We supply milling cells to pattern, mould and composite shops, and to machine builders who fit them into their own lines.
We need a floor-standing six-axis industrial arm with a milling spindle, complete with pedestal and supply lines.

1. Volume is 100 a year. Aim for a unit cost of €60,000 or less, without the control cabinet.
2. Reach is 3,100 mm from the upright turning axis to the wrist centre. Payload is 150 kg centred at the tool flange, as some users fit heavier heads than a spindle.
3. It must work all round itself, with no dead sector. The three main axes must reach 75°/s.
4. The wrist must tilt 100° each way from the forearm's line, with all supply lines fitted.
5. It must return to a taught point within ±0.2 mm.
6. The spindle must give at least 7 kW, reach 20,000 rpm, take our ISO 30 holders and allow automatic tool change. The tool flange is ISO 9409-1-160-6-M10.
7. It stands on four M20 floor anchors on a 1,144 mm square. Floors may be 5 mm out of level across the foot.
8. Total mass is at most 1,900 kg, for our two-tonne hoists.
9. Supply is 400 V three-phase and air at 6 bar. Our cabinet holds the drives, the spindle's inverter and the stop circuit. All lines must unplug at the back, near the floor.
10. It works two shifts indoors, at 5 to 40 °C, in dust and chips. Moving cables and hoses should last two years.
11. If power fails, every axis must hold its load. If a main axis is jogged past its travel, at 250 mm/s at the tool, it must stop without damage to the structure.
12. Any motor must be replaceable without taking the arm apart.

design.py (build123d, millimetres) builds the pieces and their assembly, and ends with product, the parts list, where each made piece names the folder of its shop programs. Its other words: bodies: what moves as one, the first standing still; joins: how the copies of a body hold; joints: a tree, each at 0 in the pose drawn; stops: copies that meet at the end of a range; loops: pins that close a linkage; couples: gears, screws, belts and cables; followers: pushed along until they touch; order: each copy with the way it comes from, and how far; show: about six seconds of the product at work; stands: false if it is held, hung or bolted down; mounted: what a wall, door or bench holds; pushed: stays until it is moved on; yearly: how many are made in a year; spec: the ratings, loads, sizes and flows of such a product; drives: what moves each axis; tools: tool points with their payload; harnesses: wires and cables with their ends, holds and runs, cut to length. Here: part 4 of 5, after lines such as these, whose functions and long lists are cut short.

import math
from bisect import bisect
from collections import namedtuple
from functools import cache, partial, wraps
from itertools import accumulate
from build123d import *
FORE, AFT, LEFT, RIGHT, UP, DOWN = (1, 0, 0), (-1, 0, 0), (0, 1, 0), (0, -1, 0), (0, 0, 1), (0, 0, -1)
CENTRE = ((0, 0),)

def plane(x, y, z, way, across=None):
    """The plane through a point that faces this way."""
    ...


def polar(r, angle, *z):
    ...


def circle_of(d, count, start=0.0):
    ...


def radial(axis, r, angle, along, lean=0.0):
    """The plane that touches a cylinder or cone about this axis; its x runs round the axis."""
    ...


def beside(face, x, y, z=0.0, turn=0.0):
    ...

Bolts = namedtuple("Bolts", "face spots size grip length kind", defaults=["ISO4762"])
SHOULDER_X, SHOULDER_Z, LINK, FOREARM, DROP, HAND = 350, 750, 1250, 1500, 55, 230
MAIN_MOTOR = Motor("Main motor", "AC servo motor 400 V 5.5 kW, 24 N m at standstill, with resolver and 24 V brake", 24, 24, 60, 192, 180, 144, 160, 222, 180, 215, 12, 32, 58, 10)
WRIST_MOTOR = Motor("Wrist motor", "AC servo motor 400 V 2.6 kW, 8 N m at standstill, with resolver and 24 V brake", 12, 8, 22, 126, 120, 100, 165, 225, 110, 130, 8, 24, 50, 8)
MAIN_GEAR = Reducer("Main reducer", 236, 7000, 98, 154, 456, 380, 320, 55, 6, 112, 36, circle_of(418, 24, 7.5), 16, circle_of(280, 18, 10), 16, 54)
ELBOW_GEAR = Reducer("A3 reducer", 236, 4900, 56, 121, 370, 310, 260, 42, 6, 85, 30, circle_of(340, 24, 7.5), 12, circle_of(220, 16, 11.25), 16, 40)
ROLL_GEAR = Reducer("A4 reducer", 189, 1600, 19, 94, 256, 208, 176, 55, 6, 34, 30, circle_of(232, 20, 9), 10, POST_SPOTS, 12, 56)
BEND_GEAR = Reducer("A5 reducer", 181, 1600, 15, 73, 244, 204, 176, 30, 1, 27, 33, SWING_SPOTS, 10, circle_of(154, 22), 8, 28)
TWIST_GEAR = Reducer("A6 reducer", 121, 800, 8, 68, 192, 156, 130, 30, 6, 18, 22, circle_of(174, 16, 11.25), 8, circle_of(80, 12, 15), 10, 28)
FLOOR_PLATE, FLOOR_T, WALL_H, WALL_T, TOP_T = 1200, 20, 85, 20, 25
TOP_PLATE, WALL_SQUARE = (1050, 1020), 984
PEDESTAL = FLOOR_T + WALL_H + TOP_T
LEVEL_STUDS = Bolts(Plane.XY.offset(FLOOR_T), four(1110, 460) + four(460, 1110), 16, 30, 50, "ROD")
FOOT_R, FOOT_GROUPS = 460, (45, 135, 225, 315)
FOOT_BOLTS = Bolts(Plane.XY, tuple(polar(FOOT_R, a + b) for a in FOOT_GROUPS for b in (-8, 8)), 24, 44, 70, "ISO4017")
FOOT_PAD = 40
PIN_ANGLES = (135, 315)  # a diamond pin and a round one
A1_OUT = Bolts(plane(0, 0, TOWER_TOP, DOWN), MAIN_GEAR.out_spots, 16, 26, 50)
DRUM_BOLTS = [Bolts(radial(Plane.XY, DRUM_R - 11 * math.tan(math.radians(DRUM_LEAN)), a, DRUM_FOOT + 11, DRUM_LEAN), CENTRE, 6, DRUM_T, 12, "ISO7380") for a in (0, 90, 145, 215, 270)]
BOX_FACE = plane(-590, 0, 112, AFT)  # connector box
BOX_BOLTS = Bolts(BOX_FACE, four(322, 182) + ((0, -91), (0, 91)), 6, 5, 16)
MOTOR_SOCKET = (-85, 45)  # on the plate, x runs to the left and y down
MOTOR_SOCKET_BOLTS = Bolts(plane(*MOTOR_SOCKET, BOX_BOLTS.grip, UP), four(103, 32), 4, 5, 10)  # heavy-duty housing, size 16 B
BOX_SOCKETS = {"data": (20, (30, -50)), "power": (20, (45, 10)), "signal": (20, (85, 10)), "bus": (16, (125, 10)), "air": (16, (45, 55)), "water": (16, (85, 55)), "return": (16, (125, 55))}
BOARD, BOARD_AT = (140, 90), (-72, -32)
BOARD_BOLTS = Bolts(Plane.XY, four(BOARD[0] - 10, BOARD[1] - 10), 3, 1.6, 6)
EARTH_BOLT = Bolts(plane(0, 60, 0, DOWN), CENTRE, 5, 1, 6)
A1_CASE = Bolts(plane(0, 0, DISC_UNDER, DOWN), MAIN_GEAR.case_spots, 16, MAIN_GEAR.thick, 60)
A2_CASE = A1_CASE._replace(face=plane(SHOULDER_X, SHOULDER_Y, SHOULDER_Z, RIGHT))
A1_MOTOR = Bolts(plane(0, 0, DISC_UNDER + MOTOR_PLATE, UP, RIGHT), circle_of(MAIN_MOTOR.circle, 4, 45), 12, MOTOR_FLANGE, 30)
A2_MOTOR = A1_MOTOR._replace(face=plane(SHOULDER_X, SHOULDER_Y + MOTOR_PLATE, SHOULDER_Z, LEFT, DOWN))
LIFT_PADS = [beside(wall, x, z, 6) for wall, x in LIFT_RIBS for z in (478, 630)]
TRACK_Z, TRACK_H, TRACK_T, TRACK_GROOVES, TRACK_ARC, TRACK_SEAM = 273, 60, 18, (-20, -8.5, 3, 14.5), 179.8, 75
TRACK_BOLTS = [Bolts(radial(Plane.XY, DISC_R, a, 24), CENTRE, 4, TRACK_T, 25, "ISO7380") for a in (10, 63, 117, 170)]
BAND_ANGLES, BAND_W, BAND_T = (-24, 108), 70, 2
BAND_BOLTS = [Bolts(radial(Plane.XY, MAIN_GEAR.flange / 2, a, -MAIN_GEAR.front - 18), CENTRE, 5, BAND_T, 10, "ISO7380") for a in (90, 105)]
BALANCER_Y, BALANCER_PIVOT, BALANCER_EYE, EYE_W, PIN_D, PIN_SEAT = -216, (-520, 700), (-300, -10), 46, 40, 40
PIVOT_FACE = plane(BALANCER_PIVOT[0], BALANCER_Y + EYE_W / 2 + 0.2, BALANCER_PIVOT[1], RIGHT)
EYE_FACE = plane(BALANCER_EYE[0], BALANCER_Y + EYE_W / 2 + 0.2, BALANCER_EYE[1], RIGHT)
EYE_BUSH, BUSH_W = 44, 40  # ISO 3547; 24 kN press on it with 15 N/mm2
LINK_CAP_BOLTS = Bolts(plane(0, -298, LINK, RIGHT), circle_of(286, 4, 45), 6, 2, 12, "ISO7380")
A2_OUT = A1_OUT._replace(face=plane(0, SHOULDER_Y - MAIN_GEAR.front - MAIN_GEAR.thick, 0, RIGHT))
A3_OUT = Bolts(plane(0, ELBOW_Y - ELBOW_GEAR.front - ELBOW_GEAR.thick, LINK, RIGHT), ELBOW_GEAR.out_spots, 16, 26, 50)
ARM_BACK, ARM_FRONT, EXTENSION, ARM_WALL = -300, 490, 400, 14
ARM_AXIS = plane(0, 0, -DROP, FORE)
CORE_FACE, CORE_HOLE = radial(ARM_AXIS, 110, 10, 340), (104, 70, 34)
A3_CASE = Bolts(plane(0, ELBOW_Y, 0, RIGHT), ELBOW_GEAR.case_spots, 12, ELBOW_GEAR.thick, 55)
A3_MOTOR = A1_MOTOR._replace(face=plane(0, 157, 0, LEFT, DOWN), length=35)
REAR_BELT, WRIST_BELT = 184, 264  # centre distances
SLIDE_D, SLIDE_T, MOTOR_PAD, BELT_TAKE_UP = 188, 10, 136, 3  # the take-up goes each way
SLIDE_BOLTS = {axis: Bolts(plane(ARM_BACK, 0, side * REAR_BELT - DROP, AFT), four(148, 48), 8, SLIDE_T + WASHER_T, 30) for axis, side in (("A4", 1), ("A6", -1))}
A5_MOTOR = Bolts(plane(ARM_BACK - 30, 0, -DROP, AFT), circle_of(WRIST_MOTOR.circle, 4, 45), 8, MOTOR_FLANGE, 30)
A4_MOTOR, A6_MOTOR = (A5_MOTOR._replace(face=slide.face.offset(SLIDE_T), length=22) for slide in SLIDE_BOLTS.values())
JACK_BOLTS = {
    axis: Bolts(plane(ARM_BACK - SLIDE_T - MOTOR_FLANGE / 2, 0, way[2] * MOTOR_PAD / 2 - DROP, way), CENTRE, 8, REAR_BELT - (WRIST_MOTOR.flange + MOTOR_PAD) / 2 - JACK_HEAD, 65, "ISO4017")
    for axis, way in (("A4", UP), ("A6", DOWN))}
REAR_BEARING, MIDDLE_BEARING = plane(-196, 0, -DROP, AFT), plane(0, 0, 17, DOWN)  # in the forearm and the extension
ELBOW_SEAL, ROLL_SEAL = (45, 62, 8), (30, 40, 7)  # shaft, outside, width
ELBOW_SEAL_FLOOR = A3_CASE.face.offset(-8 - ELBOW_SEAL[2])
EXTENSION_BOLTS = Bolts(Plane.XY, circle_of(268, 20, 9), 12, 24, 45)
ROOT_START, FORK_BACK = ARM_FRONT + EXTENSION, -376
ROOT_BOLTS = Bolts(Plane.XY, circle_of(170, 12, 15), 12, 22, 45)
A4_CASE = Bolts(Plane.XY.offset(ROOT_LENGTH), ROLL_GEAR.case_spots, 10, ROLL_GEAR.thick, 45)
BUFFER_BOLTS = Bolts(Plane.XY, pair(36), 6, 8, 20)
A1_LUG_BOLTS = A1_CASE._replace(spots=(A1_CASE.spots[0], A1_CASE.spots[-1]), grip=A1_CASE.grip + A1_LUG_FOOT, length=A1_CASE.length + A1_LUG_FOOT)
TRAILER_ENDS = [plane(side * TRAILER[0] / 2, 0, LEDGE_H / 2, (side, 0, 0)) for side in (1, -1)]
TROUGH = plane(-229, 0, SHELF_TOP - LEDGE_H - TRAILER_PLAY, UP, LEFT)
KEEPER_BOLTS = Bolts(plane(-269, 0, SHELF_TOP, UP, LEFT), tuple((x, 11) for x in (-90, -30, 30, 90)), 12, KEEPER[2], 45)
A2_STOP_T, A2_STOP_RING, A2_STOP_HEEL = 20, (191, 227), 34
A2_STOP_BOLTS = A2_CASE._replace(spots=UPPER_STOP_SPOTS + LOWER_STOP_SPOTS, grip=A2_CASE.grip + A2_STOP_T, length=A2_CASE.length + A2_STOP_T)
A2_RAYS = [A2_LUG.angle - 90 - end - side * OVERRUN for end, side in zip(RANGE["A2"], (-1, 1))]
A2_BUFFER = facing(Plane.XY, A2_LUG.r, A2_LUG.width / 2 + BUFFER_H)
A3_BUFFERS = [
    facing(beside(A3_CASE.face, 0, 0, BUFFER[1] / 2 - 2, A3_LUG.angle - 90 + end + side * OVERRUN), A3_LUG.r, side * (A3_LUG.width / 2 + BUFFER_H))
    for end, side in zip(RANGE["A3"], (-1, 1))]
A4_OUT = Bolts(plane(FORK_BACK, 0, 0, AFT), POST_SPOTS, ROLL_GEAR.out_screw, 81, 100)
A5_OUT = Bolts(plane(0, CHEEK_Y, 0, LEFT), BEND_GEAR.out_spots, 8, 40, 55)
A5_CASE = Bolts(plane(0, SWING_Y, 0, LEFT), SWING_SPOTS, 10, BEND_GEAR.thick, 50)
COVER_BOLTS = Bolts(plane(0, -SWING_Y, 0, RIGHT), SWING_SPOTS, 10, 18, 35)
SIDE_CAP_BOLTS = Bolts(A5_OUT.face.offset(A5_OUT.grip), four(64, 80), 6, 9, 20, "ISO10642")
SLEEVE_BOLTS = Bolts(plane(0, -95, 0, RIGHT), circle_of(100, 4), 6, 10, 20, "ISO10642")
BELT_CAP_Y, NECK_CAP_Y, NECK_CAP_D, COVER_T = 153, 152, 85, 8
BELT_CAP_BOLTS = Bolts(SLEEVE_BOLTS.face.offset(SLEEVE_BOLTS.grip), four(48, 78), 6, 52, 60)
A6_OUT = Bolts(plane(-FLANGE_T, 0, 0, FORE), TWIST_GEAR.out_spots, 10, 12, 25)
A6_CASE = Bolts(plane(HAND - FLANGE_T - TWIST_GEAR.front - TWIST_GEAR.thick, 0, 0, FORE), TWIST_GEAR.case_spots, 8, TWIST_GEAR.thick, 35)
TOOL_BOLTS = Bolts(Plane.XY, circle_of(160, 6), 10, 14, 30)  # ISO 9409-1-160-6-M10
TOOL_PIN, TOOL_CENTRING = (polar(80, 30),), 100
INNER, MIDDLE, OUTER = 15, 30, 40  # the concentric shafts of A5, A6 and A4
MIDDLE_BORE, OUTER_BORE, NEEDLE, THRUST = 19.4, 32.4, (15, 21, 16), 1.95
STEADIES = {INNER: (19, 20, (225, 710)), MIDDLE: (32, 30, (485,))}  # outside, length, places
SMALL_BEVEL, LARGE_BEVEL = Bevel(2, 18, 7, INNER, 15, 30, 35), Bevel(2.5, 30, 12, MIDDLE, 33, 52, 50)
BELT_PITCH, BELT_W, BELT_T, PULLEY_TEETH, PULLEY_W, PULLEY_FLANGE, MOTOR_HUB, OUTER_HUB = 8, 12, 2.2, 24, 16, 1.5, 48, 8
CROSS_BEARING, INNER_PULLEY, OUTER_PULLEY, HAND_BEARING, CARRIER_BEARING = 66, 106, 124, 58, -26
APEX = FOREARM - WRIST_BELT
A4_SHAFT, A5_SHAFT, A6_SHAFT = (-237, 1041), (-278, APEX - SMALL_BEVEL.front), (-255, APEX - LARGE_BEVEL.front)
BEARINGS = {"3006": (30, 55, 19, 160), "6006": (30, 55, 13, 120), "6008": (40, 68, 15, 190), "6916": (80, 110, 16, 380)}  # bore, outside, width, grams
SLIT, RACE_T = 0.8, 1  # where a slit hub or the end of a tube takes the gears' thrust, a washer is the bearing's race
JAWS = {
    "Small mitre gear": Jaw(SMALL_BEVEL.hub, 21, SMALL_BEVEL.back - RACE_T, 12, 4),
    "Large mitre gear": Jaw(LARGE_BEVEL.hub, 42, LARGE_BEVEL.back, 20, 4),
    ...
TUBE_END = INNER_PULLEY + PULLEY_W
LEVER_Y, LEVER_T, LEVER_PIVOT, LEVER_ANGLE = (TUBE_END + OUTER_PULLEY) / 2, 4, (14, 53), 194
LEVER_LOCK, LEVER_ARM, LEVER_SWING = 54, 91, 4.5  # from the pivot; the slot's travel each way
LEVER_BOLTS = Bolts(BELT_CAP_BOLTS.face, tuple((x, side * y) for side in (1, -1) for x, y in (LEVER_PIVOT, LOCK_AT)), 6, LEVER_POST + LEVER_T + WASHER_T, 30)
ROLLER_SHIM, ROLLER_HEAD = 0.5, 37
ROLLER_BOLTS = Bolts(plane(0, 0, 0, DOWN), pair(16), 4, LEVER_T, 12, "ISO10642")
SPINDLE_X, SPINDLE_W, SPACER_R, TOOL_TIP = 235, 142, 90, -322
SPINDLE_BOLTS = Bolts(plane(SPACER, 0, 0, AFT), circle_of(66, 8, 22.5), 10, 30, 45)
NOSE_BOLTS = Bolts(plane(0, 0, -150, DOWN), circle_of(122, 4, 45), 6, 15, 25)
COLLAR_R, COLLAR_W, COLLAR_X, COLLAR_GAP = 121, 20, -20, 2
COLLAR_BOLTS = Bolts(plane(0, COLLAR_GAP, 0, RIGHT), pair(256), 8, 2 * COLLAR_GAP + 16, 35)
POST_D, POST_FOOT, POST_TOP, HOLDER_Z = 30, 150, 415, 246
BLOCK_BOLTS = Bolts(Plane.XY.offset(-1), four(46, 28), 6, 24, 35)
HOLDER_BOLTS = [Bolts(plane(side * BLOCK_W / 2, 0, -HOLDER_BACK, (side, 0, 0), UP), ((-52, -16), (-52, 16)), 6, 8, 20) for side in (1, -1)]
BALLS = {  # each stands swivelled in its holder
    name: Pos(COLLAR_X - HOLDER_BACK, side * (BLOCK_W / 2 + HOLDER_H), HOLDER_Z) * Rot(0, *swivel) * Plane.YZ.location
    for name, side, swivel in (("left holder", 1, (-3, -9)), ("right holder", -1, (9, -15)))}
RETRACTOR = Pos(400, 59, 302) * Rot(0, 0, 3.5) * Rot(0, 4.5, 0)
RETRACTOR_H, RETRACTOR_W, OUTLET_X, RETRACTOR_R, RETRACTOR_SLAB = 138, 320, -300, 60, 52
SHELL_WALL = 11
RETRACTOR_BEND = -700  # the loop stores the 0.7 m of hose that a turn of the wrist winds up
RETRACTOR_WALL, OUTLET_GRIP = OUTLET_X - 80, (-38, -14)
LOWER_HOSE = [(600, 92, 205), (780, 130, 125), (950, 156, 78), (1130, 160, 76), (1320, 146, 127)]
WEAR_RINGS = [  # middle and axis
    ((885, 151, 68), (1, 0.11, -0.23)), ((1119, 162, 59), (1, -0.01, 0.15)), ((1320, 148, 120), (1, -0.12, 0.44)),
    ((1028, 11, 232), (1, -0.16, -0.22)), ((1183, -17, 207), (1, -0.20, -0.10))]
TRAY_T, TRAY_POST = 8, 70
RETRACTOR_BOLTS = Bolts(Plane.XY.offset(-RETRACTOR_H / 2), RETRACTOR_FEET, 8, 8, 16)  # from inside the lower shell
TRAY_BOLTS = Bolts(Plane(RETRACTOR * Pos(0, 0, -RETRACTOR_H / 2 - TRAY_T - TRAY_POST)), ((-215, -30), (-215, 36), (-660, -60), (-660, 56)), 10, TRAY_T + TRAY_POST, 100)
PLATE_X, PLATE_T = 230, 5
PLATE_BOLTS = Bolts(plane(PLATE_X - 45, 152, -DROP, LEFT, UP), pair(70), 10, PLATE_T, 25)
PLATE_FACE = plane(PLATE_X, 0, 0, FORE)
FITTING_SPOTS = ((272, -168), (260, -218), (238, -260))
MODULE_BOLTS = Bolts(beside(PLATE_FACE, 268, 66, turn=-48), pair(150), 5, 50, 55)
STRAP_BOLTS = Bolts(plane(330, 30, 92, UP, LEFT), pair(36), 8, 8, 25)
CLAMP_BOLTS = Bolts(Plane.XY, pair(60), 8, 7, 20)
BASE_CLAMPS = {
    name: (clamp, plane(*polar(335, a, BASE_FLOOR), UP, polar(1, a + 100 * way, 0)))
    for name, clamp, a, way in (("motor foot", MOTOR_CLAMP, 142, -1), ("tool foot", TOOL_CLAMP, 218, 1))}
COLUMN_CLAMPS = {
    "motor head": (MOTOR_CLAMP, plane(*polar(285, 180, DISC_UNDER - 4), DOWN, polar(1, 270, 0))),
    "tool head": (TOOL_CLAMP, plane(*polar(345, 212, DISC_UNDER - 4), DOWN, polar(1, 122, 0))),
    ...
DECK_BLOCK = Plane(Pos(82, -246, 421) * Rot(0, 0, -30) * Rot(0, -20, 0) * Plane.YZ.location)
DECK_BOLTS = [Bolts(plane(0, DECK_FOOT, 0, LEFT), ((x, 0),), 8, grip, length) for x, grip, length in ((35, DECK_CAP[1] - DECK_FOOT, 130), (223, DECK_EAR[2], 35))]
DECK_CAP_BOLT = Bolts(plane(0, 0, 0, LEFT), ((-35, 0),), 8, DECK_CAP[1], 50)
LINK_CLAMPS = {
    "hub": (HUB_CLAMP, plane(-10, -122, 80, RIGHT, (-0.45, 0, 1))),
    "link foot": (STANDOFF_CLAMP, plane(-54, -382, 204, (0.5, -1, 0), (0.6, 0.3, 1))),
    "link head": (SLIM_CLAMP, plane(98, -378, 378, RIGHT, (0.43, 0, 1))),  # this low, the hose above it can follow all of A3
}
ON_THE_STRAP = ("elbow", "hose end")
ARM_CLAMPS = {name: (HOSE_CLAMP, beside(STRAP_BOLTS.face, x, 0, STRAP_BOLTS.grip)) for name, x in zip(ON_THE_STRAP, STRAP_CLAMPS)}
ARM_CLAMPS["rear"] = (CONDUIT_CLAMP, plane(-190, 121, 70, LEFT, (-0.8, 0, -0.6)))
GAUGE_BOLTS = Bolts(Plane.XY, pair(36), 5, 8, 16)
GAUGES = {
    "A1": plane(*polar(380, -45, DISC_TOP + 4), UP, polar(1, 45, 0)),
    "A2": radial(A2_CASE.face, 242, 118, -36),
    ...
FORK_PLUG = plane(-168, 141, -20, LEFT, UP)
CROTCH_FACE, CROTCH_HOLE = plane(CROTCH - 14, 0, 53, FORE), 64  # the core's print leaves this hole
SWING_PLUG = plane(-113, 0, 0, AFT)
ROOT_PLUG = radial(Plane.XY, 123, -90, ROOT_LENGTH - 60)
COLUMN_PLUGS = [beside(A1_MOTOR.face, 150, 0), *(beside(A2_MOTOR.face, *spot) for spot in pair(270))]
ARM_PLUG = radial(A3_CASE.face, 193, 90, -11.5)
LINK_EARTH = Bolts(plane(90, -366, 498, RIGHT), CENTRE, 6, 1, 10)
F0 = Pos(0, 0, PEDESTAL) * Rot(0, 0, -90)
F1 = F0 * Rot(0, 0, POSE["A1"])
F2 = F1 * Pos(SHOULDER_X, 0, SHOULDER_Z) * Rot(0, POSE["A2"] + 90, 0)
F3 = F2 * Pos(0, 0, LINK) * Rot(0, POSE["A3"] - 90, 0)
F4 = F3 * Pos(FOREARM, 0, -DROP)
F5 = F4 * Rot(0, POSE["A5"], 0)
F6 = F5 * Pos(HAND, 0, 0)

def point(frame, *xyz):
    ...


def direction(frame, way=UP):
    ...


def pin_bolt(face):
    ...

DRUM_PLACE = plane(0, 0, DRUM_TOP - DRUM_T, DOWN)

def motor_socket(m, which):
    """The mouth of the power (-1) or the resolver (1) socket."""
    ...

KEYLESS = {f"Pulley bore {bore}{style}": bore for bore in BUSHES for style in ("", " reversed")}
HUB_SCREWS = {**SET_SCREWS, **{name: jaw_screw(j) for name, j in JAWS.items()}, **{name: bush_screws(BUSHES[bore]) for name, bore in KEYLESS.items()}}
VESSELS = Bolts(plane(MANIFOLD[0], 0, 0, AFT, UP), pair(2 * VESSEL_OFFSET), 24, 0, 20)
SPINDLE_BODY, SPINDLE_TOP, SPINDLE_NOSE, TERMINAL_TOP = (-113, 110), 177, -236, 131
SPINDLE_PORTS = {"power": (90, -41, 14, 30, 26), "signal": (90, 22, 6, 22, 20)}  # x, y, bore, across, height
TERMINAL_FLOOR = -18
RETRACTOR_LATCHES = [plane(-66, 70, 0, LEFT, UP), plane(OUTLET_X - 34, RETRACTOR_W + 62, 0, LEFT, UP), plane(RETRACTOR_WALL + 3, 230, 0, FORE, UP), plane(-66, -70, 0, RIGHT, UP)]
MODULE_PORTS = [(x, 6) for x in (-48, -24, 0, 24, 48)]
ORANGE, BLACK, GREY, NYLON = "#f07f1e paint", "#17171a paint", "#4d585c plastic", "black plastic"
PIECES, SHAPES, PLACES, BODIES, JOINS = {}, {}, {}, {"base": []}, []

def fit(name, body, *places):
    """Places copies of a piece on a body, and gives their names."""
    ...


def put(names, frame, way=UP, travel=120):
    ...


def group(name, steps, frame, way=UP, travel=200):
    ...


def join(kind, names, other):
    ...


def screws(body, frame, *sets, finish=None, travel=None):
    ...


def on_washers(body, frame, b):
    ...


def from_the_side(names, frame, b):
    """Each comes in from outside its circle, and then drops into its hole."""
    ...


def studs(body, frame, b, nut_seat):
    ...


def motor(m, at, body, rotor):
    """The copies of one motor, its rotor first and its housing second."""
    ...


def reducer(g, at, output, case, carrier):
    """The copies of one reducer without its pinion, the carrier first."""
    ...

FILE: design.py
def bearing(number, at, housing_body, housing, shaft_body, shaft):
    return join("press", fit(f"Bearing {number} outer ring", housing_body, at), housing) + join("press", fit(f"Bearing {number} inner ring", shaft_body, at), shaft)


def needles(body, tube, at, ends):
    low, high = join("press", fit("Needle bearing", body, at * Pos(0, 0, ends[0]), at * Pos(0, 0, ends[1] - NEEDLE[2])), tube)
    return [put([low], at, DOWN, 20), put([high], at, UP, 20)]


def along(names, frame, *moves):
    """Put in by these moves, which are told from its place outward."""
    return {"put": names, "path": [[Vector(move).length * v for v in direction(frame, move)] for move in moves]}


def hub(copy, shaft, frame, *moves):
    """A hub slides on with its screws started, and is then tightened."""
    name, number = copy[0].rsplit("-", 1)
    body, at = next(body for body, copies in BODIES.items() if copy[0] in copies), PLACES[name][int(number) - 1]
    started = [{"put": join("clamp", copy, shaft) if name in JAWS else copy}]
    if name in KEYLESS:
        started.append(put(join("clamp", fit(f"Cone bush {KEYLESS[name]}", body, at), shaft), at, travel=20))
    started += screws(body, at, HUB_SCREWS[name], travel=30)
    return [{"group": f"{name} {number} with screw", "steps": started}, along([f"@{name} {number} with screw"], frame, *moves)]


def circlip(number, body, at):
    _, outside, width, _ = BEARINGS[number]
    return put(fit(f"Circlip {outside}", body, at * Pos(0, 0, width)), at)


def steadies(bore, body, shaft):
    """Bonded on with retaining compound."""
    return [put(join("glue", fit(f"Steady sleeve {bore}", body, TUBE * Pos(0, 0, x)), shaft), TUBE, travel=APEX - x) for x in STEADIES[bore][2]]


def end_cover(d, body, at, seat_in):
    return put(join("press", fit(f"End cover {d}", body, at), seat_in), at, travel=20)


def closed(axis):
    """The cover that keeps the oil from leaving by a reducer's bore."""
    return end_cover(AXES[axis][0].bore, AXES[axis][2], OUTPUT_AT[axis], GEARS[axis])


def gauge(body, at):
    return [put(fit("Gauge plate", body, at), at, travel=20), *screws(body, at, GAUGE_BOLTS), put(fit("Gauge cartridge", body, at * Pos(0, 0, GAUGE_BOLTS.grip)), at, travel=20)]


def oil_plug(body, at):
    return put(fit("Oil plug", body, at), at, travel=25)


def buffer(body, at):
    plate = fit("Buffer plate", body, at)
    return [put(plate + join("glue", fit("Buffer pad", body, at), plate), at, travel=20), *screws(body, at, BUFFER_BOLTS, travel=45)]


def others(case, stop):
    """The screws of a reducer that hold no stop."""
    return case._replace(spots=tuple(spot for spot in case.spots if spot not in stop.spots))


HOLDS = {}


def clamps(body, frame, table):
    steps = []
    for name, (c, foot) in table.items():
        at = frame * foot.location
        copy = fit(c.name, body, at)
        HOLDS[name] = {"by": copy[0], "at": point(at, 0, 0, c.height), "along": direction(at, FORE)}
        steps += [put(copy, at, travel=30), *screws(body, at, CLAMP_BOLTS._replace(length=16) if name in ON_THE_STRAP else CLAMP_BOLTS)]
    return steps


FLIP = Rot(180, 0, 0)
TUBE = F3 * ARM_AXIS.location
ROOT = TUBE * Pos(0, 0, ROOT_START)
FLANGE = F6 * Plane.YZ.location
GEAR_AT = {
    "A1": F1 * A1_CASE.face.offset(MAIN_GEAR.front + MAIN_GEAR.thick).location,
    "A2": F1 * A2_CASE.face.offset(MAIN_GEAR.front + MAIN_GEAR.thick).location,
    "A3": F3 * A3_CASE.face.offset(ELBOW_GEAR.front + ELBOW_GEAR.thick).location,
    "A4": TUBE * Pos(0, 0, FOREARM + FORK_BACK),
    "A5": F5 * A5_OUT.face.location,
    "A6": F6 * A6_OUT.face.location,
}
OUTPUT_AT = {**GEAR_AT, "A1": F0 * A1_OUT.face.location, "A2": F2 * A2_OUT.face.location, "A3": F2 * A3_OUT.face.location, "A5": F4 * A5_OUT.face.location}
# For each axis: reducer, the bodies of its case and carrier; motor, its body, frame and screws; the body of its pinion
AXES = {
    "A1": (MAIN_GEAR, "column", "base", MAIN_MOTOR, "column", F1, A1_MOTOR, "A1 rotor"),
    "A2": (MAIN_GEAR, "column", "link", MAIN_MOTOR, "column", F1, A2_MOTOR, "A2 rotor"),
    "A3": (ELBOW_GEAR, "forearm", "link", MAIN_MOTOR, "forearm", F3, A3_MOTOR, "A3 rotor"),
    "A4": (ROLL_GEAR, "forearm", "wrist", WRIST_MOTOR, "forearm", F3, A4_MOTOR, "A4 shaft"),
    "A5": (BEND_GEAR, "hand", "wrist", WRIST_MOTOR, "forearm", F3, A5_MOTOR, "A5 pinion"),
    "A6": (TWIST_GEAR, "hand", "flange", WRIST_MOTOR, "forearm", F3, A6_MOTOR, "A6 pinion"),
}
GEARS, MOTORS, PINIONS, MOTOR_AT = {}, {}, {}, {}
for axis, (g, case, carrier, m, body, frame, bolts, pinion_body) in AXES.items():
    MOTOR_AT[axis] = frame * bolts.face.location
    GEARS[axis] = reducer(g, GEAR_AT[axis], OUTPUT_AT[axis], case, carrier)
    MOTORS[axis] = motor(m, MOTOR_AT[axis], body, f"{axis} rotor")
    keyed = Plane(GEAR_AT[axis].position, direction(MOTOR_AT[axis], FORE), direction(GEAR_AT[axis])).location if m is MAIN_MOTOR else GEAR_AT[axis]
    PINIONS[axis] = fit(f"{g.name} pinion", pinion_body, keyed)


def mount_motor(axis, carried=None, travel=120):
    *_, body, frame, bolts, _ = AXES[axis]
    at = MOTOR_AT[axis]
    if not carried:
        return [put(MOTORS[axis], at), *screws(body, frame, bolts, travel=240)]
    return [*group(f"motor {axis}", [{"put": MOTORS[axis]}, *hub(carried, MOTORS[axis], at, (0, 0, -120))], at, travel=travel), *screws(body, frame, bolts, travel=240)]


def pedestal():
    ground = F0 * Pos(0, 0, -PEDESTAL)
    plate, top = fit("Floor plate", "base", ground), fit("Pedestal top", "base", F0 * Pos(0, 0, -TOP_T))
    walls = fit("Pedestal wall", "base", *(ground * radial(Plane.XY, WALL_SQUARE / 2 - WALL_T, a, FLOOR_T).location for a in range(0, 360, 90)))
    join("weld", join("weld", walls, plate), top)  # fillet welds
    pins = [fit(name, "base", F0 * Rot(0, 0, a) * Pos(FOOT_R, 0, -TOP_T))[0] for name, a in zip(("Diamond pin", "Base pin"), PIN_ANGLES)]
    return [
        {"put": plate}, *(put([wall], F0) for wall in walls), put(top, F0),
        *studs("base", ground, LEVEL_STUDS, 0),
        put(join("press", pins, top), F0)]


TRAILER_AT = F0 * TROUGH.location


def trailing_stop():
    steps = [{"put": fit("Trailing stop", "trailing stop", TRAILER_AT)}]
    for end in TRAILER_ENDS:
        steps += buffer("trailing stop", TRAILER_AT * end.location)
    return [*group("trailing stop", steps, F0), put(fit("Stop keeper", "base", F0 * KEEPER_BOLTS.face.location), F0), *screws("base", F0, KEEPER_BOLTS)]


def a2_stops():
    steps = []
    for name, ray, turn in zip(("lower stop", "upper stop"), A2_RAYS, (Rot(), FLIP)):
        at = F1 * beside(A2_CASE.face, 0, 0, A2_CASE.grip + A2_STOP_T / 2, ray).location * turn
        steps += group(name, [{"put": fit("A2 stop", "column", at)}, *buffer("column", at * A2_BUFFER.location)], F1, RIGHT)
    return steps + screws("column", F1, A2_STOP_BOLTS)


def turret():
    deck = F1 * DECK_BLOCK.location
    block, drum = fit("Conduit block", "column", deck), fit("Drum cover", "base", F0 * DRUM_PLACE.location)
    HOLDS["deck"] = {"by": block[0], "at": point(deck), "along": direction(deck)}
    steps = [
        {"put": fit("Column", "column", F1)},
        put(GEARS["A1"], F1, DOWN), *screws("column", F1, others(A1_CASE, A1_LUG_BOLTS)), closed("A1"),
        put(fit("A1 lug", "column", F1 * A1_CASE.face.offset(A1_CASE.grip).location), F1, DOWN), *screws("column", F1, A1_LUG_BOLTS),
        *clamps("column", F1, COLUMN_CLAMPS),
        put(block, F1), put(fit("Conduit cap", "column", deck), F1), *screws("column", deck, *DECK_BOLTS, DECK_CAP_BOLT),
        *group("base", [
            {"put": fit("Base", "base", F0)}, *clamps("base", F0, BASE_CLAMPS), *trailing_stop(),
            *group("drum", [{"put": drum}, put(join("glue", fit("Glide strip", "base", F0), drum), F0, DOWN)], F0), *screws("base", F0, *DRUM_BOLTS)], F0, DOWN),
        *screws("base", F0, A1_OUT)]
    for half in (0, 180):
        at = F1 * Pos(0, 0, TRACK_Z) * Rot(0, 0, TRACK_SEAM + half)
        steps += [put(fit("Cam track", "column", at), at, LEFT, 450), *screws("column", at, *TRACK_BOLTS)]
    return [
        *group("turret", steps, F0),
        *from_the_side(fit("Washer M24", "base", *(F0 * Pos(x, y, FOOT_PAD) for x, y in FOOT_BOLTS.spots)), F0, FOOT_BOLTS),
        *from_the_side(screws("base", F0, FOOT_BOLTS)[0]["put"], F0, FOOT_BOLTS),
        *screws("column", F1, *(Bolts(face, CENTRE, 20, 0, 20) for face in LIFT_PADS[::2])),  # they plug the threads for the fork-lift pockets
        *(oil_plug("column", F1 * face.location) for face in COLUMN_PLUGS),
        *gauge("column", F1 * GAUGES["A1"].location), *gauge("column", F1 * GAUGES["A2"].location),
        *mount_motor("A1", PINIONS["A1"], 600),
        put(GEARS["A2"], F1, RIGHT), *screws("column", F1, others(A2_CASE, A2_STOP_BOLTS), finish=ORANGE), *a2_stops(), closed("A2"),
        *mount_motor("A2", PINIONS["A2"], 350)]


BOX = F0 * BOX_FACE.location
BOARD_PLACE = BOX * Pos(*BOARD_AT, -12) * FLIP
SOCKETS, EARTHS = {}, {}


def connector_box():
    outside = BOX * Pos(0, 0, BOX_BOLTS.grip)
    for name, (size, spot) in BOX_SOCKETS.items():
        SOCKETS[name] = fit({"power": "Power socket", "bus": "Bus socket", "air": "Air plug"}.get(name, "Round socket" if size == 20 else "Hose union"), "base", outside * Pos(*spot))[0]
    steps = [
        {"put": fit("Connector plate", "base", BOX)},
        put(fit("Motor socket", "base", BOX * MOTOR_SOCKET_BOLTS.face.location), BOX), *screws("base", BOX, MOTOR_SOCKET_BOLTS),
        put(list(SOCKETS.values()), BOX),
        put(fit("Standoff", "base", *(BOARD_PLACE * Pos(x, y, -12) for x, y in BOARD_BOLTS.spots)), BOARD_PLACE),
        put(fit("Resolver board", "base", BOARD_PLACE), BOARD_PLACE), *screws("base", BOARD_PLACE, BOARD_BOLTS), *screws("base", BOX, EARTH_BOLT)]
    EARTHS["plate"] = steps[-1]["put"][0]
    return [*group("connector plate", steps, BOX), *screws("base", F0, BOX_BOLTS)]


PIVOT, EYE = (Vector(point(frame, x, BALANCER_Y, z)) for frame, (x, z) in ((F1, BALANCER_PIVOT), (F2, BALANCER_EYE)))
BALANCER_AT = Plane(PIVOT, x_dir=EYE - PIVOT, z_dir=(EYE - PIVOT).cross(Vector(direction(F1, LEFT)))).location


def link_arm():
    eye = BALANCER_AT * Pos((EYE - PIVOT).length, 0, 0)
    barrel, rod = fit("Balancer barrel", "balancer", BALANCER_AT), fit("Balancer rod", "balancer rod", eye)
    vessels = fit("Accumulator", "balancer", *(BALANCER_AT * beside(VESSELS.face, *spot).location for spot in VESSELS.spots))
    bushes = [
        join("press", fit("Eye bush", body, at * Plane.XZ.offset(-BUSH_W / 2).location), seat_in)[0]
        for body, at, seat_in in (("balancer", BALANCER_AT, barrel), ("balancer rod", eye, rod))]
    steps = [
        put(fit("Link arm", "link", F2), F2, RIGHT), *screws("link", F2, A2_OUT),
        put(fit("Shoulder band", "column", GEAR_AT["A2"]), GEAR_AT["A2"], polar(1, sum(BAND_ANGLES) / 2, 0), 240), *screws("column", GEAR_AT["A2"], *BAND_BOLTS),
        *clamps("link", F2, LINK_CLAMPS),
        *group("counterbalance", [{"put": barrel + rod + vessels}, put(bushes, F1, RIGHT, 60)], F1, RIGHT, 300)]
    for body, frame, face in (("column", F1, PIVOT_FACE), ("link", F2, EYE_FACE)):
        steps += [put(fit("Balancer pin", body, frame * face.location), frame, RIGHT), *screws(body, frame, pin_bolt(face))]
    steps += screws("link", F2, LINK_EARTH)
    EARTHS["link"] = steps[-1]["put"][0]
    return steps


A4_TUBE = fit("A4 shaft", "A4 shaft", TUBE)
A5_BAR = fit("A5 shaft", "A5 rotor", TUBE)
A6_TUBE = fit("A6 shaft", "A6 shaft", TUBE)
ARM = fit("Forearm", "forearm", F3)


def forearm():
    joint = TUBE * Pos(0, 0, ARM_FRONT)
    root, extension, middle = fit("Wrist root", "forearm", ROOT), fit("Arm extension", "forearm", joint), joint * MIDDLE_BEARING.location
    sliding = join("press", fit("Bearing 6008 outer ring", "forearm", middle), extension) + fit("Bearing 6008 sliding ring", "A4 shaft", middle)
    return [
        *group("elbow", [
            {"put": ARM}, put(join("press", fit(f"Shaft seal {ELBOW_SEAL[0]}", "forearm", F3 * ELBOW_SEAL_FLOOR.location), ARM), F3, RIGHT),
            put(GEARS["A3"], F3, RIGHT), *screws("forearm", F3, A3_CASE, finish=ORANGE), closed("A3"),
            *(step for face in A3_BUFFERS for step in buffer("forearm", F3 * face.location))], F3, LEFT),
        *screws("link", F2, A3_OUT),
        put(fit("Link cap", "link", F2 * LINK_CAP_BOLTS.face.location), F2, RIGHT, 20), *screws("link", F2, LINK_CAP_BOLTS),
        *mount_motor("A3", PINIONS["A3"], 350),
        put(join("press", fit("Core plug", "forearm", F3 * CORE_FACE.location), ARM), F3 * CORE_FACE.location, travel=40),
        oil_plug("forearm", F3 * ARM_PLUG.location), *gauge("forearm", F3 * GAUGES["A3"].location),
        *group("extension", [{"put": extension}, put(sliding, middle), circlip("6008", "forearm", middle)], TUBE), *screws("forearm", joint, EXTENSION_BOLTS, finish=ORANGE),
        put(root, TUBE), *screws("forearm", ROOT, ROOT_BOLTS),
        oil_plug("forearm", ROOT * ROOT_PLUG.location), *gauge("forearm", ROOT * GAUGES["A4"].location),
        *group("outer shaft", [
            {"put": A4_TUBE}, put(bearing("6008", ROOT * Pos(0, 0, ROOT_BOLTS.grip - 15), "forearm", root, "A4 shaft", A4_TUBE), TUBE, travel=200), *hub(PINIONS["A4"], A4_TUBE, TUBE, (0, 0, 120)),
            put(join("press", fit(f"Shaft seal {ROLL_SEAL[0]}", "A4 shaft", TUBE * Pos(0, 0, A4_SHAFT[1] + 1)), PINIONS["A4"]), TUBE)], TUBE, travel=1350)]


CROSS = F4 * plane(-WRIST_BELT, 0, 0, RIGHT, UP).location
IDLER = F5 * plane(0, 0, 0, RIGHT, UP).location
HAND_AXIS = F5 * Plane.YZ.location
CHEEK = F4 * Plane.XZ.offset(LEVER_Y).location
BELT_SIDES = {"A6": CHEEK * FLIP, "A5": CHEEK}  # the inner belt has its roller below, and the outer one above
ROLLERS = {}


def tensioner(axis, side, rise):
    """The lever goes in through the belt cap's opening with its roller on it, and is pushed under the cheek's wall."""
    lever = BELT_SIDES[axis] * Pos(*LEVER_PIVOT, -LEVER_T / 2) * Rot(0, 0, LEVER_ANGLE)
    foot = lever * Pos(LEVER_ARM, 0, LEVER_T)
    stud, ring = fit("Roller stud", "wrist", foot), foot * Pos(0, 0, ROLLER_SHIM)
    ROLLERS[axis] = ring
    steps = [
        {"put": stud},
        put(fit("Bearing 6006 outer ring", f"{axis} roller", ring) + join("press", fit("Bearing 6006 inner ring", "wrist", ring), stud), foot, DOWN, 20),
        put(fit("Roller shim", "wrist", foot), foot, DOWN, 20), put(fit("Tension lever", "wrist", lever), foot, DOWN, 20), *screws("wrist", foot, ROLLER_BOLTS)]
    return [{"group": f"{axis} tensioner", "steps": steps}, along([f"@{axis} tensioner"], CHEEK, (16, -22 * side, 2), (19, -6 * side, rise), (0, 0, 80))]


def belt_stage(axis, bore, seat_z, first, second):
    """The slack belt is fed through the fork's cheek on to the first pulley; the second pulley slides into its loop."""

    def pulley(name, body, shaft, frame):
        return hub(fit(name, body, frame * Pos(0, 0, seat_z)), shaft, CROSS, (0, 0, 120))

    return [
        *pulley(f"Pulley bore {bore}", *first),
        {"put": fit("Wrist belt", "wrist", BELT_SIDES[axis] * Pos(-WRIST_BELT, 0, OUTER_PULLEY - LEVER_Y)), "in_place": "threaded"},
        *pulley(f"Pulley bore {bore} reversed", *second)]


def small_mitre(body, shaft, at, frame, *moves):
    """Behind it lies the race of its thrust bearing."""
    return [along(fit("Thrust washer", body, at * Pos(0, 0, SMALL_BEVEL.back - RACE_T)), frame, *moves), *hub(fit("Small mitre gear", body, at), shaft, frame, *moves)]


def wrist():
    fork, swing = fit("Wrist fork", "wrist", F4), fit("Swing housing", "hand", F5)
    cover, sleeve = fit("Swing cover", "hand", F5 * COVER_BOLTS.face.location), fit("Bearing sleeve", "wrist", F4 * SLEEVE_BOLTS.face.location)
    cross_tube, idler_tube, cross_shaft = fit("Cross tube", "A6 cross", CROSS), fit("Cross tube", "A6 idler", IDLER), fit("Cross shaft", "A5 cross", CROSS)
    flange = fit("Tool flange", "flange", FLANGE)
    hand_seat, cross_seat, carrier_seat = HAND_AXIS * Pos(0, 0, HAND_BEARING), CROSS * Pos(0, 0, CROSS_BEARING), GEAR_AT["A4"] * Pos(0, 0, CARRIER_BEARING)
    tube_race = Pos(0, 0, LARGE_BEVEL.front - RACE_T)
    inner_thrust, outer_thrust = tube_race * Pos(0, 0, -THRUST), Pos(0, 0, TUBE_END)
    from_the_left, through_the_neck = [(-30, 0, 0), (0, 150, 0)], (-200, 0, 0)
    hand = [
        {"put": swing},
        put(bearing("3006", hand_seat, "hand", swing, "A6 pinion", PINIONS["A6"]), HAND_AXIS), circlip("3006", "hand", hand_seat),
        put(PINIONS["A6"], HAND_AXIS, travel=150),
        along(fit("Short distance ring", "A6 pinion", HAND_AXIS * Pos(0, 0, LARGE_BEVEL.back)), F5, *from_the_left),
        *hub(fit("Large mitre gear", "A6 pinion", HAND_AXIS), PINIONS["A6"], F5, *from_the_left),
        put(GEARS["A6"], HAND_AXIS), *screws("hand", F5, A6_CASE, finish=ORANGE), closed("A6"),
        *group("A5 reducer", [{"put": GEARS["A5"]}, *gauge("hand", GEAR_AT["A5"] * GAUGES["A5"].location)], F5, LEFT), *screws("hand", F5, A5_CASE, finish=ORANGE),
        put(cover, F5, RIGHT), *screws("hand", F5, COVER_BOLTS, finish=ORANGE),
        put(bearing("6916", IDLER * Pos(0, 0, CROSS_BEARING), "hand", cover, "wrist", sleeve), IDLER),
        *gauge("hand", GEAR_AT["A6"] * GAUGES["A6"].location), oil_plug("hand", F5 * SWING_PLUG.location),
        put(flange, FLANGE), *screws("flange", F6, A6_OUT),
        put(join("press", fit("Flange pin", "flange", FLANGE * Pos(*TOOL_PIN[0], -10)), flange), FLANGE)]
    idler = [
        {"put": sleeve},
        put(bearing("3006", IDLER * Pos(0, 0, CROSS_BEARING), "wrist", sleeve, "A6 idler", idler_tube), IDLER, DOWN),
        circlip("3006", "wrist", IDLER * Pos(0, 0, CROSS_BEARING + BEARINGS["3006"][2]) * FLIP),
        put(idler_tube, IDLER, DOWN), *needles("A6 idler", idler_tube, IDLER, (LARGE_BEVEL.front, TUBE_END)),
        *hub(fit("Large mitre gear", "A6 idler", IDLER), idler_tube, IDLER, (0, 0, -120))]
    input_gears = TUBE * Pos(0, 0, APEX) * FLIP
    shafts = [
        {"put": GEARS["A4"]},
        put(bearing("3006", carrier_seat, "wrist", GEARS["A4"], "A6 shaft", A6_TUBE), TUBE), circlip("3006", "wrist", carrier_seat),
        *group("middle shaft", [{"put": A6_TUBE}, *steadies(MIDDLE, "A6 shaft", A6_TUBE)], TUBE, DOWN),
        *group("inner shaft", [{"put": A5_BAR}, *steadies(INNER, "A5 rotor", A5_BAR)], TUBE, travel=1550),
        *needles("A6 shaft", A6_TUBE, TUBE, A6_SHAFT),
        put(fit("Long distance ring", "A6 shaft", input_gears * Pos(0, 0, LARGE_BEVEL.back)), TUBE), *hub(fit("Large mitre gear", "A6 shaft", input_gears), A6_TUBE, TUBE, (0, 0, 120)),
        put(fit("Thrust washer", "A6 shaft", input_gears * tube_race), TUBE),
        put(fit("Thrust bearing", "A6 shaft", input_gears * inner_thrust), TUBE), *small_mitre("A5 rotor", A5_BAR, input_gears, TUBE, (0, 0, 120))]
    steps = [
        {"put": fork},
        *group("cross tube", [
            {"put": cross_tube}, *needles("A6 cross", cross_tube, CROSS, (LARGE_BEVEL.front, TUBE_END)),
            put(bearing("3006", cross_seat, "wrist", fork, "A6 cross", cross_tube), CROSS)], CROSS), circlip("3006", "wrist", cross_seat),
        *hub(fit("Large mitre gear", "A6 cross", CROSS), cross_tube, F4, (0, 40, 0), through_the_neck),
        put(cross_shaft, CROSS, travel=150),
        along(fit("Thrust washer", "A6 cross", CROSS * tube_race), F4, (0, 20, 0), through_the_neck),
        along(fit("Thrust bearing", "A6 cross", CROSS * inner_thrust), F4, (0, 20, 0), through_the_neck),
        *small_mitre("A5 cross", cross_shaft, CROSS, F4, (0, 20, 0), through_the_neck),
        put(join("press", fit("Fork plug", "wrist", F4 * CROTCH_FACE.location), fork), F4, FORE, 30),
        *group("hand", hand, F4, FORE, 260), *screws("wrist", F4, A5_OUT, finish=ORANGE),
        *group("idler", idler, IDLER), *screws("wrist", F4, SLEEVE_BOLTS),
        put(fit("Lever post", "wrist", *(F4 * beside(LEVER_BOLTS.face, *spot).location for spot in LEVER_BOLTS.spots)), CHEEK, travel=60),
        *tensioner("A6", -1, 16), *tensioner("A5", 1, 0), *on_washers("wrist", F4, LEVER_BOLTS),
        *group("A5 input", [
            {"put": PINIONS["A5"]}, put(fit("Thrust bearing", "A5 pinion", IDLER * Pos(0, 0, SMALL_BEVEL.back)), IDLER),
            put(fit("Thrust washer", "A6 idler", IDLER * tube_race), IDLER)], F4, LEFT, 320),
        put(fit("Side cap", "wrist", F4 * SIDE_CAP_BOLTS.face.location), F4, LEFT), *screws("wrist", F4, SIDE_CAP_BOLTS),
        *belt_stage("A6", MIDDLE, INNER_PULLEY, ("A6 cross", cross_tube, CROSS), ("A6 idler", idler_tube, IDLER)),
        put(fit("Thrust bearing", "A6 cross", CROSS * outer_thrust) + fit("Thrust bearing", "A6 idler", IDLER * outer_thrust), CROSS),
        *belt_stage("A5", INNER, OUTER_PULLEY, ("A5 pinion", PINIONS["A5"], IDLER), ("A5 cross", cross_shaft, CROSS)),
        put(fit("Belt cap", "wrist", F4 * Plane.XZ.offset(BELT_CAP_Y).location), CROSS), *screws("wrist", F4, BELT_CAP_BOLTS),
        oil_plug("wrist", F4 * FORK_PLUG.location),
        end_cover(NECK_CAP_D, "wrist", CROSS * Pos(0, 0, NECK_CAP_Y), fork),
        *group("wrist shafts", shafts, F4, AFT), *screws("wrist", F4, A4_OUT)]
    return [*group("wrist", steps, TUBE, travel=1400), *from_the_side(screws("forearm", ROOT, A4_CASE, finish=ORANGE)[0]["put"], ROOT, A4_CASE)]

def wrist_motors():
    # The rear bearing stands 0.5 off its shoulder, as the arm grows more than the shaft when it warms.
    steps = [put(bearing("6008", F3 * REAR_BEARING.offset(0.5).location, "forearm", ARM, "A4 shaft", A4_TUBE), F3, AFT, 160)]
    for axis, bore, shaft, x, side in (("A4", OUTER, A4_TUBE, A4_SHAFT[0], 1), ("A6", MIDDLE, A6_TUBE, A6_SHAFT[0], -1)):
        at, jack = MOTOR_AT[axis], F3 * JACK_BOLTS[axis].face.location
        steps += [
            *hub(fit(f"Pulley bore {bore}", f"{axis} shaft", TUBE * Pos(0, 0, x + PULLEY_W) * FLIP), shaft, F3, (-140, 0, 0)),
            {"put": fit("Rear belt", "forearm", TUBE * Pos(0, 0, x) * Rot(0, 0, side * 90)), "in_place": "threaded"},
            put(fit("Nut M8", "forearm", jack), jack, travel=20), *screws("forearm", F3, JACK_BOLTS[axis]),
            *group(f"motor {axis}", [
                {"put": MOTORS[axis]}, put(fit("Motor slide", "forearm", at * Pos(0, 0, -SLIDE_T)), at, DOWN), *screws("forearm", F3, AXES[axis][6], travel=240),
                *hub(fit(f"Pulley bore {WRIST_MOTOR.shaft}", f"{axis} rotor", TUBE * Pos(0, side * REAR_BELT, x)), MOTORS[axis], at, (0, 0, -120))], at, travel=120),
            *on_washers("forearm", F3, SLIDE_BOLTS[axis])]
    steps += [
        put(fit("Thrust bearing", "A6 shaft", TUBE * Pos(0, 0, A6_SHAFT[0] - THRUST)), F3, AFT),
        put(fit("Thrust washer", "A5 rotor", TUBE * Pos(0, 0, JAWS["Coupling"].end)), F3, AFT)]
    return [*steps, *hub(fit("Coupling", "A5 rotor", TUBE), A5_BAR, F3, (-120, 0, 0)), *mount_motor("A5")]


SPINDLE_AT = F6 * Pos(SPINDLE_X, 0, 0)
PORT_AT = {name: SPINDLE_AT * Pos(x, y, TERMINAL_TOP) for name, (x, y, *_) in SPINDLE_PORTS.items()}


def spindle():
    unit = [name for part in ("housing", "cylinder", "cover", "terminal box", "nose", "release piston") for name in fit(f"Spindle {part}", "flange", SPINDLE_AT)]
    for part, seats in (("stator", [-95]), ("front bearing", [-226, -200]), ("rear bearing", [112])):
        unit += fit(f"Spindle {part}", "flange", *(SPINDLE_AT * Pos(0, 0, z) for z in seats))
    for name, at in PORT_AT.items():
        unit += fit(f"Spindle {name} gland", "flange", at)
    HOLDS["gland"] = {"by": "Spindle power gland-1", "at": point(PORT_AT["power"], 0, 0, SPINDLE_PORTS["power"][-1] / 2), "along": direction(F6, DOWN)}
    shaft = fit("Spindle shaft", "spindle", SPINDLE_AT)
    unit += shaft + fit("Spindle drawbar", "spindle", SPINDLE_AT) + fit("Spindle gripper", "spindle", SPINDLE_AT)
    head = [{"put": unit}, put(fit("Spindle spacer", "flange", FLANGE), F6, AFT), *screws("flange", F6, SPINDLE_BOLTS)]
    steps = [
        *group("milling head", head, F6, FORE),
        put(fit("Nose plate", "flange", SPINDLE_AT * NOSE_BOLTS.face.location), F6, DOWN), *screws("flange", SPINDLE_AT, NOSE_BOLTS),
        put(join("clamp", fit("Tool holder", "spindle", SPINDLE_AT), ["Spindle gripper-1"]) + fit("Collet nut", "spindle", SPINDLE_AT), F6, DOWN)]
    return steps + from_the_side(screws("flange", FLANGE, TOOL_BOLTS)[0]["put"], FLANGE, TOOL_BOLTS)


COLLAR = FLANGE * Pos(0, 0, COLLAR_X)
BLOCK = COLLAR * Pos(0, HOLDER_Z, 0)
RETRACTORS = [F3 * RETRACTOR * Pos(0, 0, k * RETRACTOR_H) for k in (0, 1)]
UNIONS = []


def hose_packs():
    upper = join("clamp", fit("Upper collar", "flange", COLLAR), ["Tool flange-1"])
    post = join("weld", fit("Hose post", "flange", F6 * Pos(COLLAR_X, 0, POST_FOOT)), upper)  # TIG fillets
    steps = [
        *group("collar", [{"put": upper}, put(post, F6)], F6),
        put(join("clamp", fit("Lower collar", "flange", COLLAR), ["Tool flange-1"]), F6, DOWN), *screws("flange", COLLAR, COLLAR_BOLTS),
        put(join("clamp", fit("Holder block", "flange", BLOCK), post), F6, AFT, 30), put(join("clamp", fit("Block cap", "flange", BLOCK), post), F6, FORE, 30), *screws("flange", BLOCK, BLOCK_BOLTS)]
    for name, bolts in zip(BALLS, HOLDER_BOLTS):
        at, ball = BLOCK * bolts.face.location, F6 * BALLS[name]
        unit = fit("Holder ball", "flange", ball) + fit("Ball holder", "flange", at) + fit("Ball holder lid", "flange", at)
        HOLDS[name] = {"by": unit[0], "at": point(ball), "along": direction(ball)}
        steps += [put(unit, at), *screws("flange", BLOCK, bolts)]
    for name, kind, at in (("left holder", "Cable insert", F6 * BALLS["left holder"]), ("right holder", "Conduit tail", F6)):
        steps.append(put(join("press", fit(kind, "flange", at), [HOLDS[name]["by"]]), F6 * BALLS[name], travel=20))
    pads = F3 * TRAY_BOLTS.face.location
    for kind, spot in zip(("Hose union", "Blind union", "Blind union"), FITTING_SPOTS):  # the spindle has a fan, so both water lines end here
        UNIONS.extend(fit(kind, "forearm", F3 * beside(PLATE_FACE, *spot).location))
    steps += [
        put(fit("Clamp strap", "forearm", F3 * STRAP_BOLTS.face.location), F3), *screws("forearm", F3, STRAP_BOLTS), *clamps("forearm", F3, ARM_CLAMPS),
        put(fit("Interface plate", "forearm", F3), F3, LEFT), *screws("forearm", F3, PLATE_BOLTS), put(UNIONS, F3, FORE),
        put(fit("Bus module", "forearm", F3 * MODULE_BOLTS.face.location), F3, FORE), *screws("forearm", F3, MODULE_BOLTS),
        put(fit("Tray post", "forearm", *(pads * Pos(x, y) for x, y in TRAY_BOLTS.spots)), pads),
        put(fit("Retractor tray", "forearm", pads * Pos(0, 0, TRAY_POST)), pads), *screws("forearm", F3, TRAY_BOLTS)]
    for name, at in zip(("lower outlet", "upper outlet"), RETRACTORS):
        unit = fit("Retractor lower shell", "forearm", at) + fit("Retractor spring", "forearm", at * plane(-70 - SHELL_WALL, 0, 0, AFT).location)
        HOLDS[name] = {"by": unit[0], "at": point(at, OUTLET_X + sum(OUTLET_GRIP) / 2, RETRACTOR_W, 0), "along": direction(at, AFT)}
        steps += [
            put(unit, at), *screws("forearm", at, RETRACTOR_BOLTS, travel=120),
            put(fit("Retractor upper shell", "forearm", at) + fit("Retractor latch", "forearm", *(at * latch.location for latch in RETRACTOR_LATCHES)), at)]
    for at, way in WEAR_RINGS:
        steps.append(put(fit("Wear ring", "forearm", F3 * Plane(at, z_dir=way).location), F3, travel=30))
    return steps


ORDER = pedestal() + turret() + link_arm() + forearm() + wrist() + wrist_motors() + spindle() + hose_packs() + connector_box()

# ================================================================ Wiring
# The cabinet, with the drives and the stop circuit, is left out: all rails begin at the base's connector plate,
# and are fused in the cabinet. Connector plate and link arm have earth screws; column, forearm and spindle are earthed by their motor cables.
#   400 V 3-phase from six servo drives, motor socket: motors 1 to 3, 14 A, 6 x 4; motors 4 to 6, 5.5 A, 6 x 1
#   24 V from the brake outputs, motor socket: six brakes, 0.9 A each, on two cores of each motor cable
#   24 V 0.5 A and RS-485, data socket: the resolver board, which excites and reads six resolvers and thermistors, 8 x 0.14
#   380 V 3-phase from the spindle's inverter, power socket: spindle, 18 A, 4 x 6
#   24 V 1 A, signal socket: the spindle's fan, tool sensors, release button and thermal switch, 8 x 0.25
#   24 V 1.5 A and field bus, bus socket: the valve module, 4 x 0.34, which feeds the spindle's three air lines at 6 bar

PURPLE, THICK, SLEEVED, WRAPPED = "purple conduit 52", "conduit 36", "conduit 32", "white spiral"
ON_THE_BENCH = EARTHS["plate"]  # the connector plate is wired before it is screwed on


def resolver_pins(number):
    return ["REF+", "REF-", f"SIN{number}", "MID", f"COS{number}", "MID", f"TEMP{number}", "GND"]


def led(frame, *spots):
    return [point(frame, *spot) for spot in spots]


def end(copy, by, frame, at=(0, 0, 0), out=UP, **more):
    return {"on": copy, "by": by, "at": point(frame, *at), "out": direction(frame, out), **more}


def breakout(frame, at, along):
    return {"at": point(frame, *at), "along": direction(frame, along)}


def covered(cover, *via):
    return {"via": list(via), "cover": cover}


def cable(kind, start, finish, nets, amps, first=1, **more):
    colours = ["black", "brown", "grey", "blue", "red", "white", "pink", "violet"]
    cores = [[net, str(first + k), str(1 + k), "green-yellow" if net == "PE" else colour, load] for k, (net, colour, load) in enumerate(zip(nets, colours, amps))]
    return {"kind": f"{kind} screened robot cable", "from": start, "to": finish, "cores": cores, **more}


def hose(colour, d, bore, start, finish):
    return {"kind": f"{colour} PU hose {d}x{bore}", "d": d, "from": start, "to": finish}


def behind_plate(name, by, **more):
    return end(SOCKETS[name], by, BOX, (*BOX_SOCKETS[name][1], -9 if name == "bus" else -11), DOWN, row=direction(BOX, FORE), after=ON_THE_BENCH, **more)


ENDS = {
    "motors": end(
        "Motor socket-1", "ferrule", BOX, (*MOTOR_SOCKET, -9), DOWN,
        pins={str(k + 1): point(BOX, MOTOR_SOCKET[0] + 8 * (k // 5) - 28, MOTOR_SOCKET[1] + 6 * (k % 5) - 12, -9) for k in range(38)}, after=ON_THE_BENCH),
    "earth": end(EARTHS["plate"], "ring M5", BOX * EARTH_BOLT.face.location, (0, 4.3, 2), out=LEFT, row=direction(BOX, DOWN), after=ON_THE_BENCH),
    "link earth": end(EARTHS["link"], "ring M6", F2 * LINK_EARTH.face.location, out=(0.6, -1, 0), row=direction(F2, RIGHT)),
    **{name: behind_plate(name, "solder", pitch=4 if name == "power" else 2) for name in ("power", "signal", "bus")},  # the power contacts are crimped
    "module": end("Bus module-1", "M12 4", F3 * MODULE_BOLTS.face.location, (*MODULE_PORTS[0], MODULE_BOLTS.grip), fitted_in_place=True),
    "spindle power": end("Spindle terminal box-1", "screw", SPINDLE_AT, (87, -32, TERMINAL_FLOOR), pitch=6, row=direction(F6, LEFT)),
    "spindle signal": end("Spindle signal gland-1", "M23", PORT_AT["signal"], (0, 0, SPINDLE_PORTS["signal"][-1]), fitted_in_place=True),
}
CABLES = [
    cable("orange 4x6", "power", "spindle power", ["SU", "SV", "SW", "PE"], [18, 18, 18, 0]),
    cable("grey 8x0.25", "signal", "spindle signal", ["S24V", "S0V", "CLAMPED", "RELEASED", "STOPPED", "BUTTON", "HOT", "FAN"], [0.3, 1, 0.1, 0.1, 0.1, 0.1, 0.1, 0.7]),
    cable("orange 4x0.34", "bus", "module", ["V24V", "BUS+", "V0V", "BUS-"], [1.5, 0.1, 1.5, 0.1]),
]
for n, (axis, (_, _, _, m, *_)) in enumerate(AXES.items(), 1):
    angled = {} if axis == "A3" else {"exit": direction(MOTOR_AT[axis], DOWN)}
    for name, plug, which in ((f"motor {n}", "M23", -1), (f"resolver {n}", "M17", 1)):
        ENDS[name] = end(MOTORS[axis][2], plug, MOTOR_AT[axis] * motor_socket(m, which).location, fitted_in_place=True, keyed="by length and label", **angled)
    ENDS[f"input {n}"] = {"board": "Resolver board-1", "ref": f"J{n + 1}", "keyed": "by label", "after": ON_THE_BENCH}
    CABLES += [
        cable("6x4" if m is MAIN_MOTOR else "6x1", "motors", f"motor {n}", [f"U{n}", f"V{n}", f"W{n}", "PE", f"BRAKE{n}+", f"BRAKE{n}-"],
              [14 if m is MAIN_MOTOR else 5.5] * 3 + [0, 0.9, 0.9], 6 * n - 5),
        cable("8x0.14", f"input {n}", f"resolver {n}", resolver_pins(n), [0.05] * 8)]
MEDIA = {"air": "blue", "water": "green", "return": "red"}
for (name, colour), union, (y, z) in zip(MEDIA.items(), UNIONS, FITTING_SPOTS):
    ENDS[name], ENDS[f"{name} union"] = behind_plate(name, "fitting"), end(union, "fitting", F3, (PLATE_X + 16, y - 4, z + 8), (0.25, -0.4, 0.9))
    CABLES.append(hose(colour, 14, 10, name, f"{name} union"))
for k in range(3):
    ENDS[f"valve {k + 1}"] = end("Bus module-1", "fitting", F3 * MODULE_BOLTS.face.location, (21 * k - 12, 44, 20), LEFT)
    ENDS[f"spindle air {k + 1}"] = end("Spindle terminal box-1", "fitting", SPINDLE_AT, (79, 12 * k - 19, TERMINAL_TOP))
    CABLES.append(hose("blue", 10, 7, f"valve {k + 1}", f"spindle air {k + 1}"))

BREAKOUTS = {
    "box": breakout(F0, (-450, -65, 60), (1, 0.4, 0)),
    "tool box": breakout(F0, (-450, 65, 58), (1, -0.4, 0)),
    "split": breakout(F1, polar(290, 238, 335), (0.65, -0.4, 0.65)),
    "fan": breakout(F3, (328, 5, 164), LEFT),
    "back": breakout(F3, (150, 165, 160), AFT),
    "wrap": breakout(F3, (200, 372, 235), (-0.35, 0.2, 1)),
    "arch": breakout(F6, (288, 10, 350), (0.72, -0.25, -0.65)),
}
LOOP = [(-520, RETRACTOR_W, 0), *((RETRACTOR_BEND + x, RETRACTOR_W / 2 + y, 0) for x, y in circle_of(RETRACTOR_W, 8, 90)[:5]), (-500, 0, 0), (-250, 0, 0), (-40, 0, 0)]
RUNS = [
    # Connector box
    ["motors", 130, "box"],
    ["motors", 115, "earth"],
    *([f"input {n}", 190, "box"] for n in range(1, 7)),
    *([name, length, "tool box"] for name, length in (("power", 150), ("signal", 145), ("bus", 160), ("air", 140), ("water", 140), ("return", 150))),
    covered("ties", "box", 355, *led(F0, (-365, 10, 46), (-325, 120, 56)), "motor foot"),
    covered("ties", "tool box", 365, *led(F0, (-355, 0, 88), (-320, -120, 72)), "tool foot"),
    # Two opposite rolling loops cross A1, each in a braid against wear
    covered("braid", "motor foot", 1560, *led(F0, *(polar(r, a, z) for r, a, z in (
        (315, 115, 58), (305, 85, 55), (300, 55, 58), (295, 32, 92), (290, 24, 160), (288, 34, 230), (285, 60, 258), (285, 95, 260), (285, 130, 260), (285, 165, 260)))), "motor head"),
    covered("braid", "tool foot", 1500, *led(F0, *(polar(r, a, z) for r, a, z in (
        (315, 245, 58), (305, 280, 55), (300, 318, 58), (300, 342, 92), (302, 350, 160), (308, 340, 230), (320, 315, 258), (335, 285, 260), (345, 255, 260)))), "tool head"),
    # Column
    covered("ties", "motor head", 325, *led(F1, polar(290, 212, 262)), "split"),
    *(["split", length, *led(F1, (-90, -260, 400), (x, -170, 420)), f"{name} 1"] for name, length, x in (("motor", 330, -30), ("resolver", 370, 15))),
    *(["split", 1190, *led(F1, (-95, -240, z), (-85, -160, z + 10), (-130, -60, z), (-145, 80, z), (-60, 190, z), (180, 170, z + 110), (x, 180, 615)), f"{name} 2"]
      for name, x, z in (("motor", 330, 440), ("resolver", 300, 460))),
    covered(THICK, "split", 275, *led(F1, (-60, -250, 390)), "deck"),
    covered("ties", "tool head", 485, *led(F1, polar(340, 190, 268), polar(338, 172, 315), polar(340, 158, 390)), "tail"),
    covered(PURPLE, "tail", 380, *led(F1, (-295, 345, 420), (-205, 428, 408)), "side"),
    covered(PURPLE, "side", 915, *led(F1, (98, 425, 398), (285, 362, 395), (400, 242, 395), (415, 81, 395)), "front"),
    # Across A2 and along the link arm
    covered(THICK, "deck", 680, *led(F1, (240, -290, 440), (400, -305, 500), (490, -295, 630)), "hub"),
    covered(THICK, "hub", 385, *led(F2, (-22, -300, 170), (25, -365, 265)), "link head"),
    covered(PURPLE, "front", 940, *led(F1, (318, -280, 388), (262, -450, 437), (233, -554, 586), (250, -548, 770)), "link foot"),
    covered(PURPLE, "link foot", 209, "link head"),
    ["link head", 150, "link earth"],
    # Across A3, and on the forearm
    covered(PURPLE, "link head", 1432, *led(F2, (180, -550, 600), (250, -740, 830), (305, -650, 1090), (355, -400, 1175)), "elbow"),
    covered(PURPLE, "elbow", 90, "hose end"),
    ["hose end", 53, "fan"],
    *(["fan", length, *led(F3, *spots), f"{name} union"] for name, length, spots in (
        ("air", 475, [(305, 120, 120), (295, 185, 55), (275, 245, -45)]), ("water", 490, [(318, 100, 100), (308, 150, 25), (285, 207, -86)]), ("return", 525, [(298, 100, 95), (285, 150, 5), (265, 182, -130)]))),
    ["fan", 295, *led(F3, (350, 120, 170), (360, 215, 135)), "module"],
    covered(SLEEVED, "fan", 280, *led(F3, (290, 120, 168)), "back"),
    *(["back", length, *led(F3, (110, 230, 140), (140, 300, 0), (130, y, -180), (x + 50, y, -235)), f"{name} 3"]
      for name, length, x, y in (("motor", 645, 24, 345), ("resolver", 715, -24, 375))),
    covered(SLEEVED, "back", 380, *led(F3, (0, 165, 168)), "rear"),
    *(["rear", length, f"{name} {n}"] for n, length in ((4, 345), (5, 395), (6, 490)) for name in ("motor", "resolver")),
    # Through the retractor to the spindle
    covered(WRAPPED, "fan", 440, *led(F3, (305, 120, 190), (262, 270, 175)), "wrap"),
    *([f"valve {k}", 160 + 10 * k, "wrap"] for k in (1, 2, 3)),
    covered(WRAPPED, "wrap", 188, "lower outlet"),
    covered(PURPLE, "lower outlet", 2864, *led(RETRACTORS[0], *LOOP), *led(F3, *LOWER_HOSE), "left holder"),
    covered(WRAPPED, "left holder", 415, *led(F6, (40, 100, 290), (104, 80, 353), (178, 55, 383), (244, 30, 378)), "arch"),
    *(["arch", length, f"spindle {name}"] for name, length in (("signal", 150), ("air 1", 230), ("air 2", 230), ("air 3", 230))),
    ["arch", 225, "gland", 160, "spindle power"],
]
SPARE = ("upper outlet", "right holder")
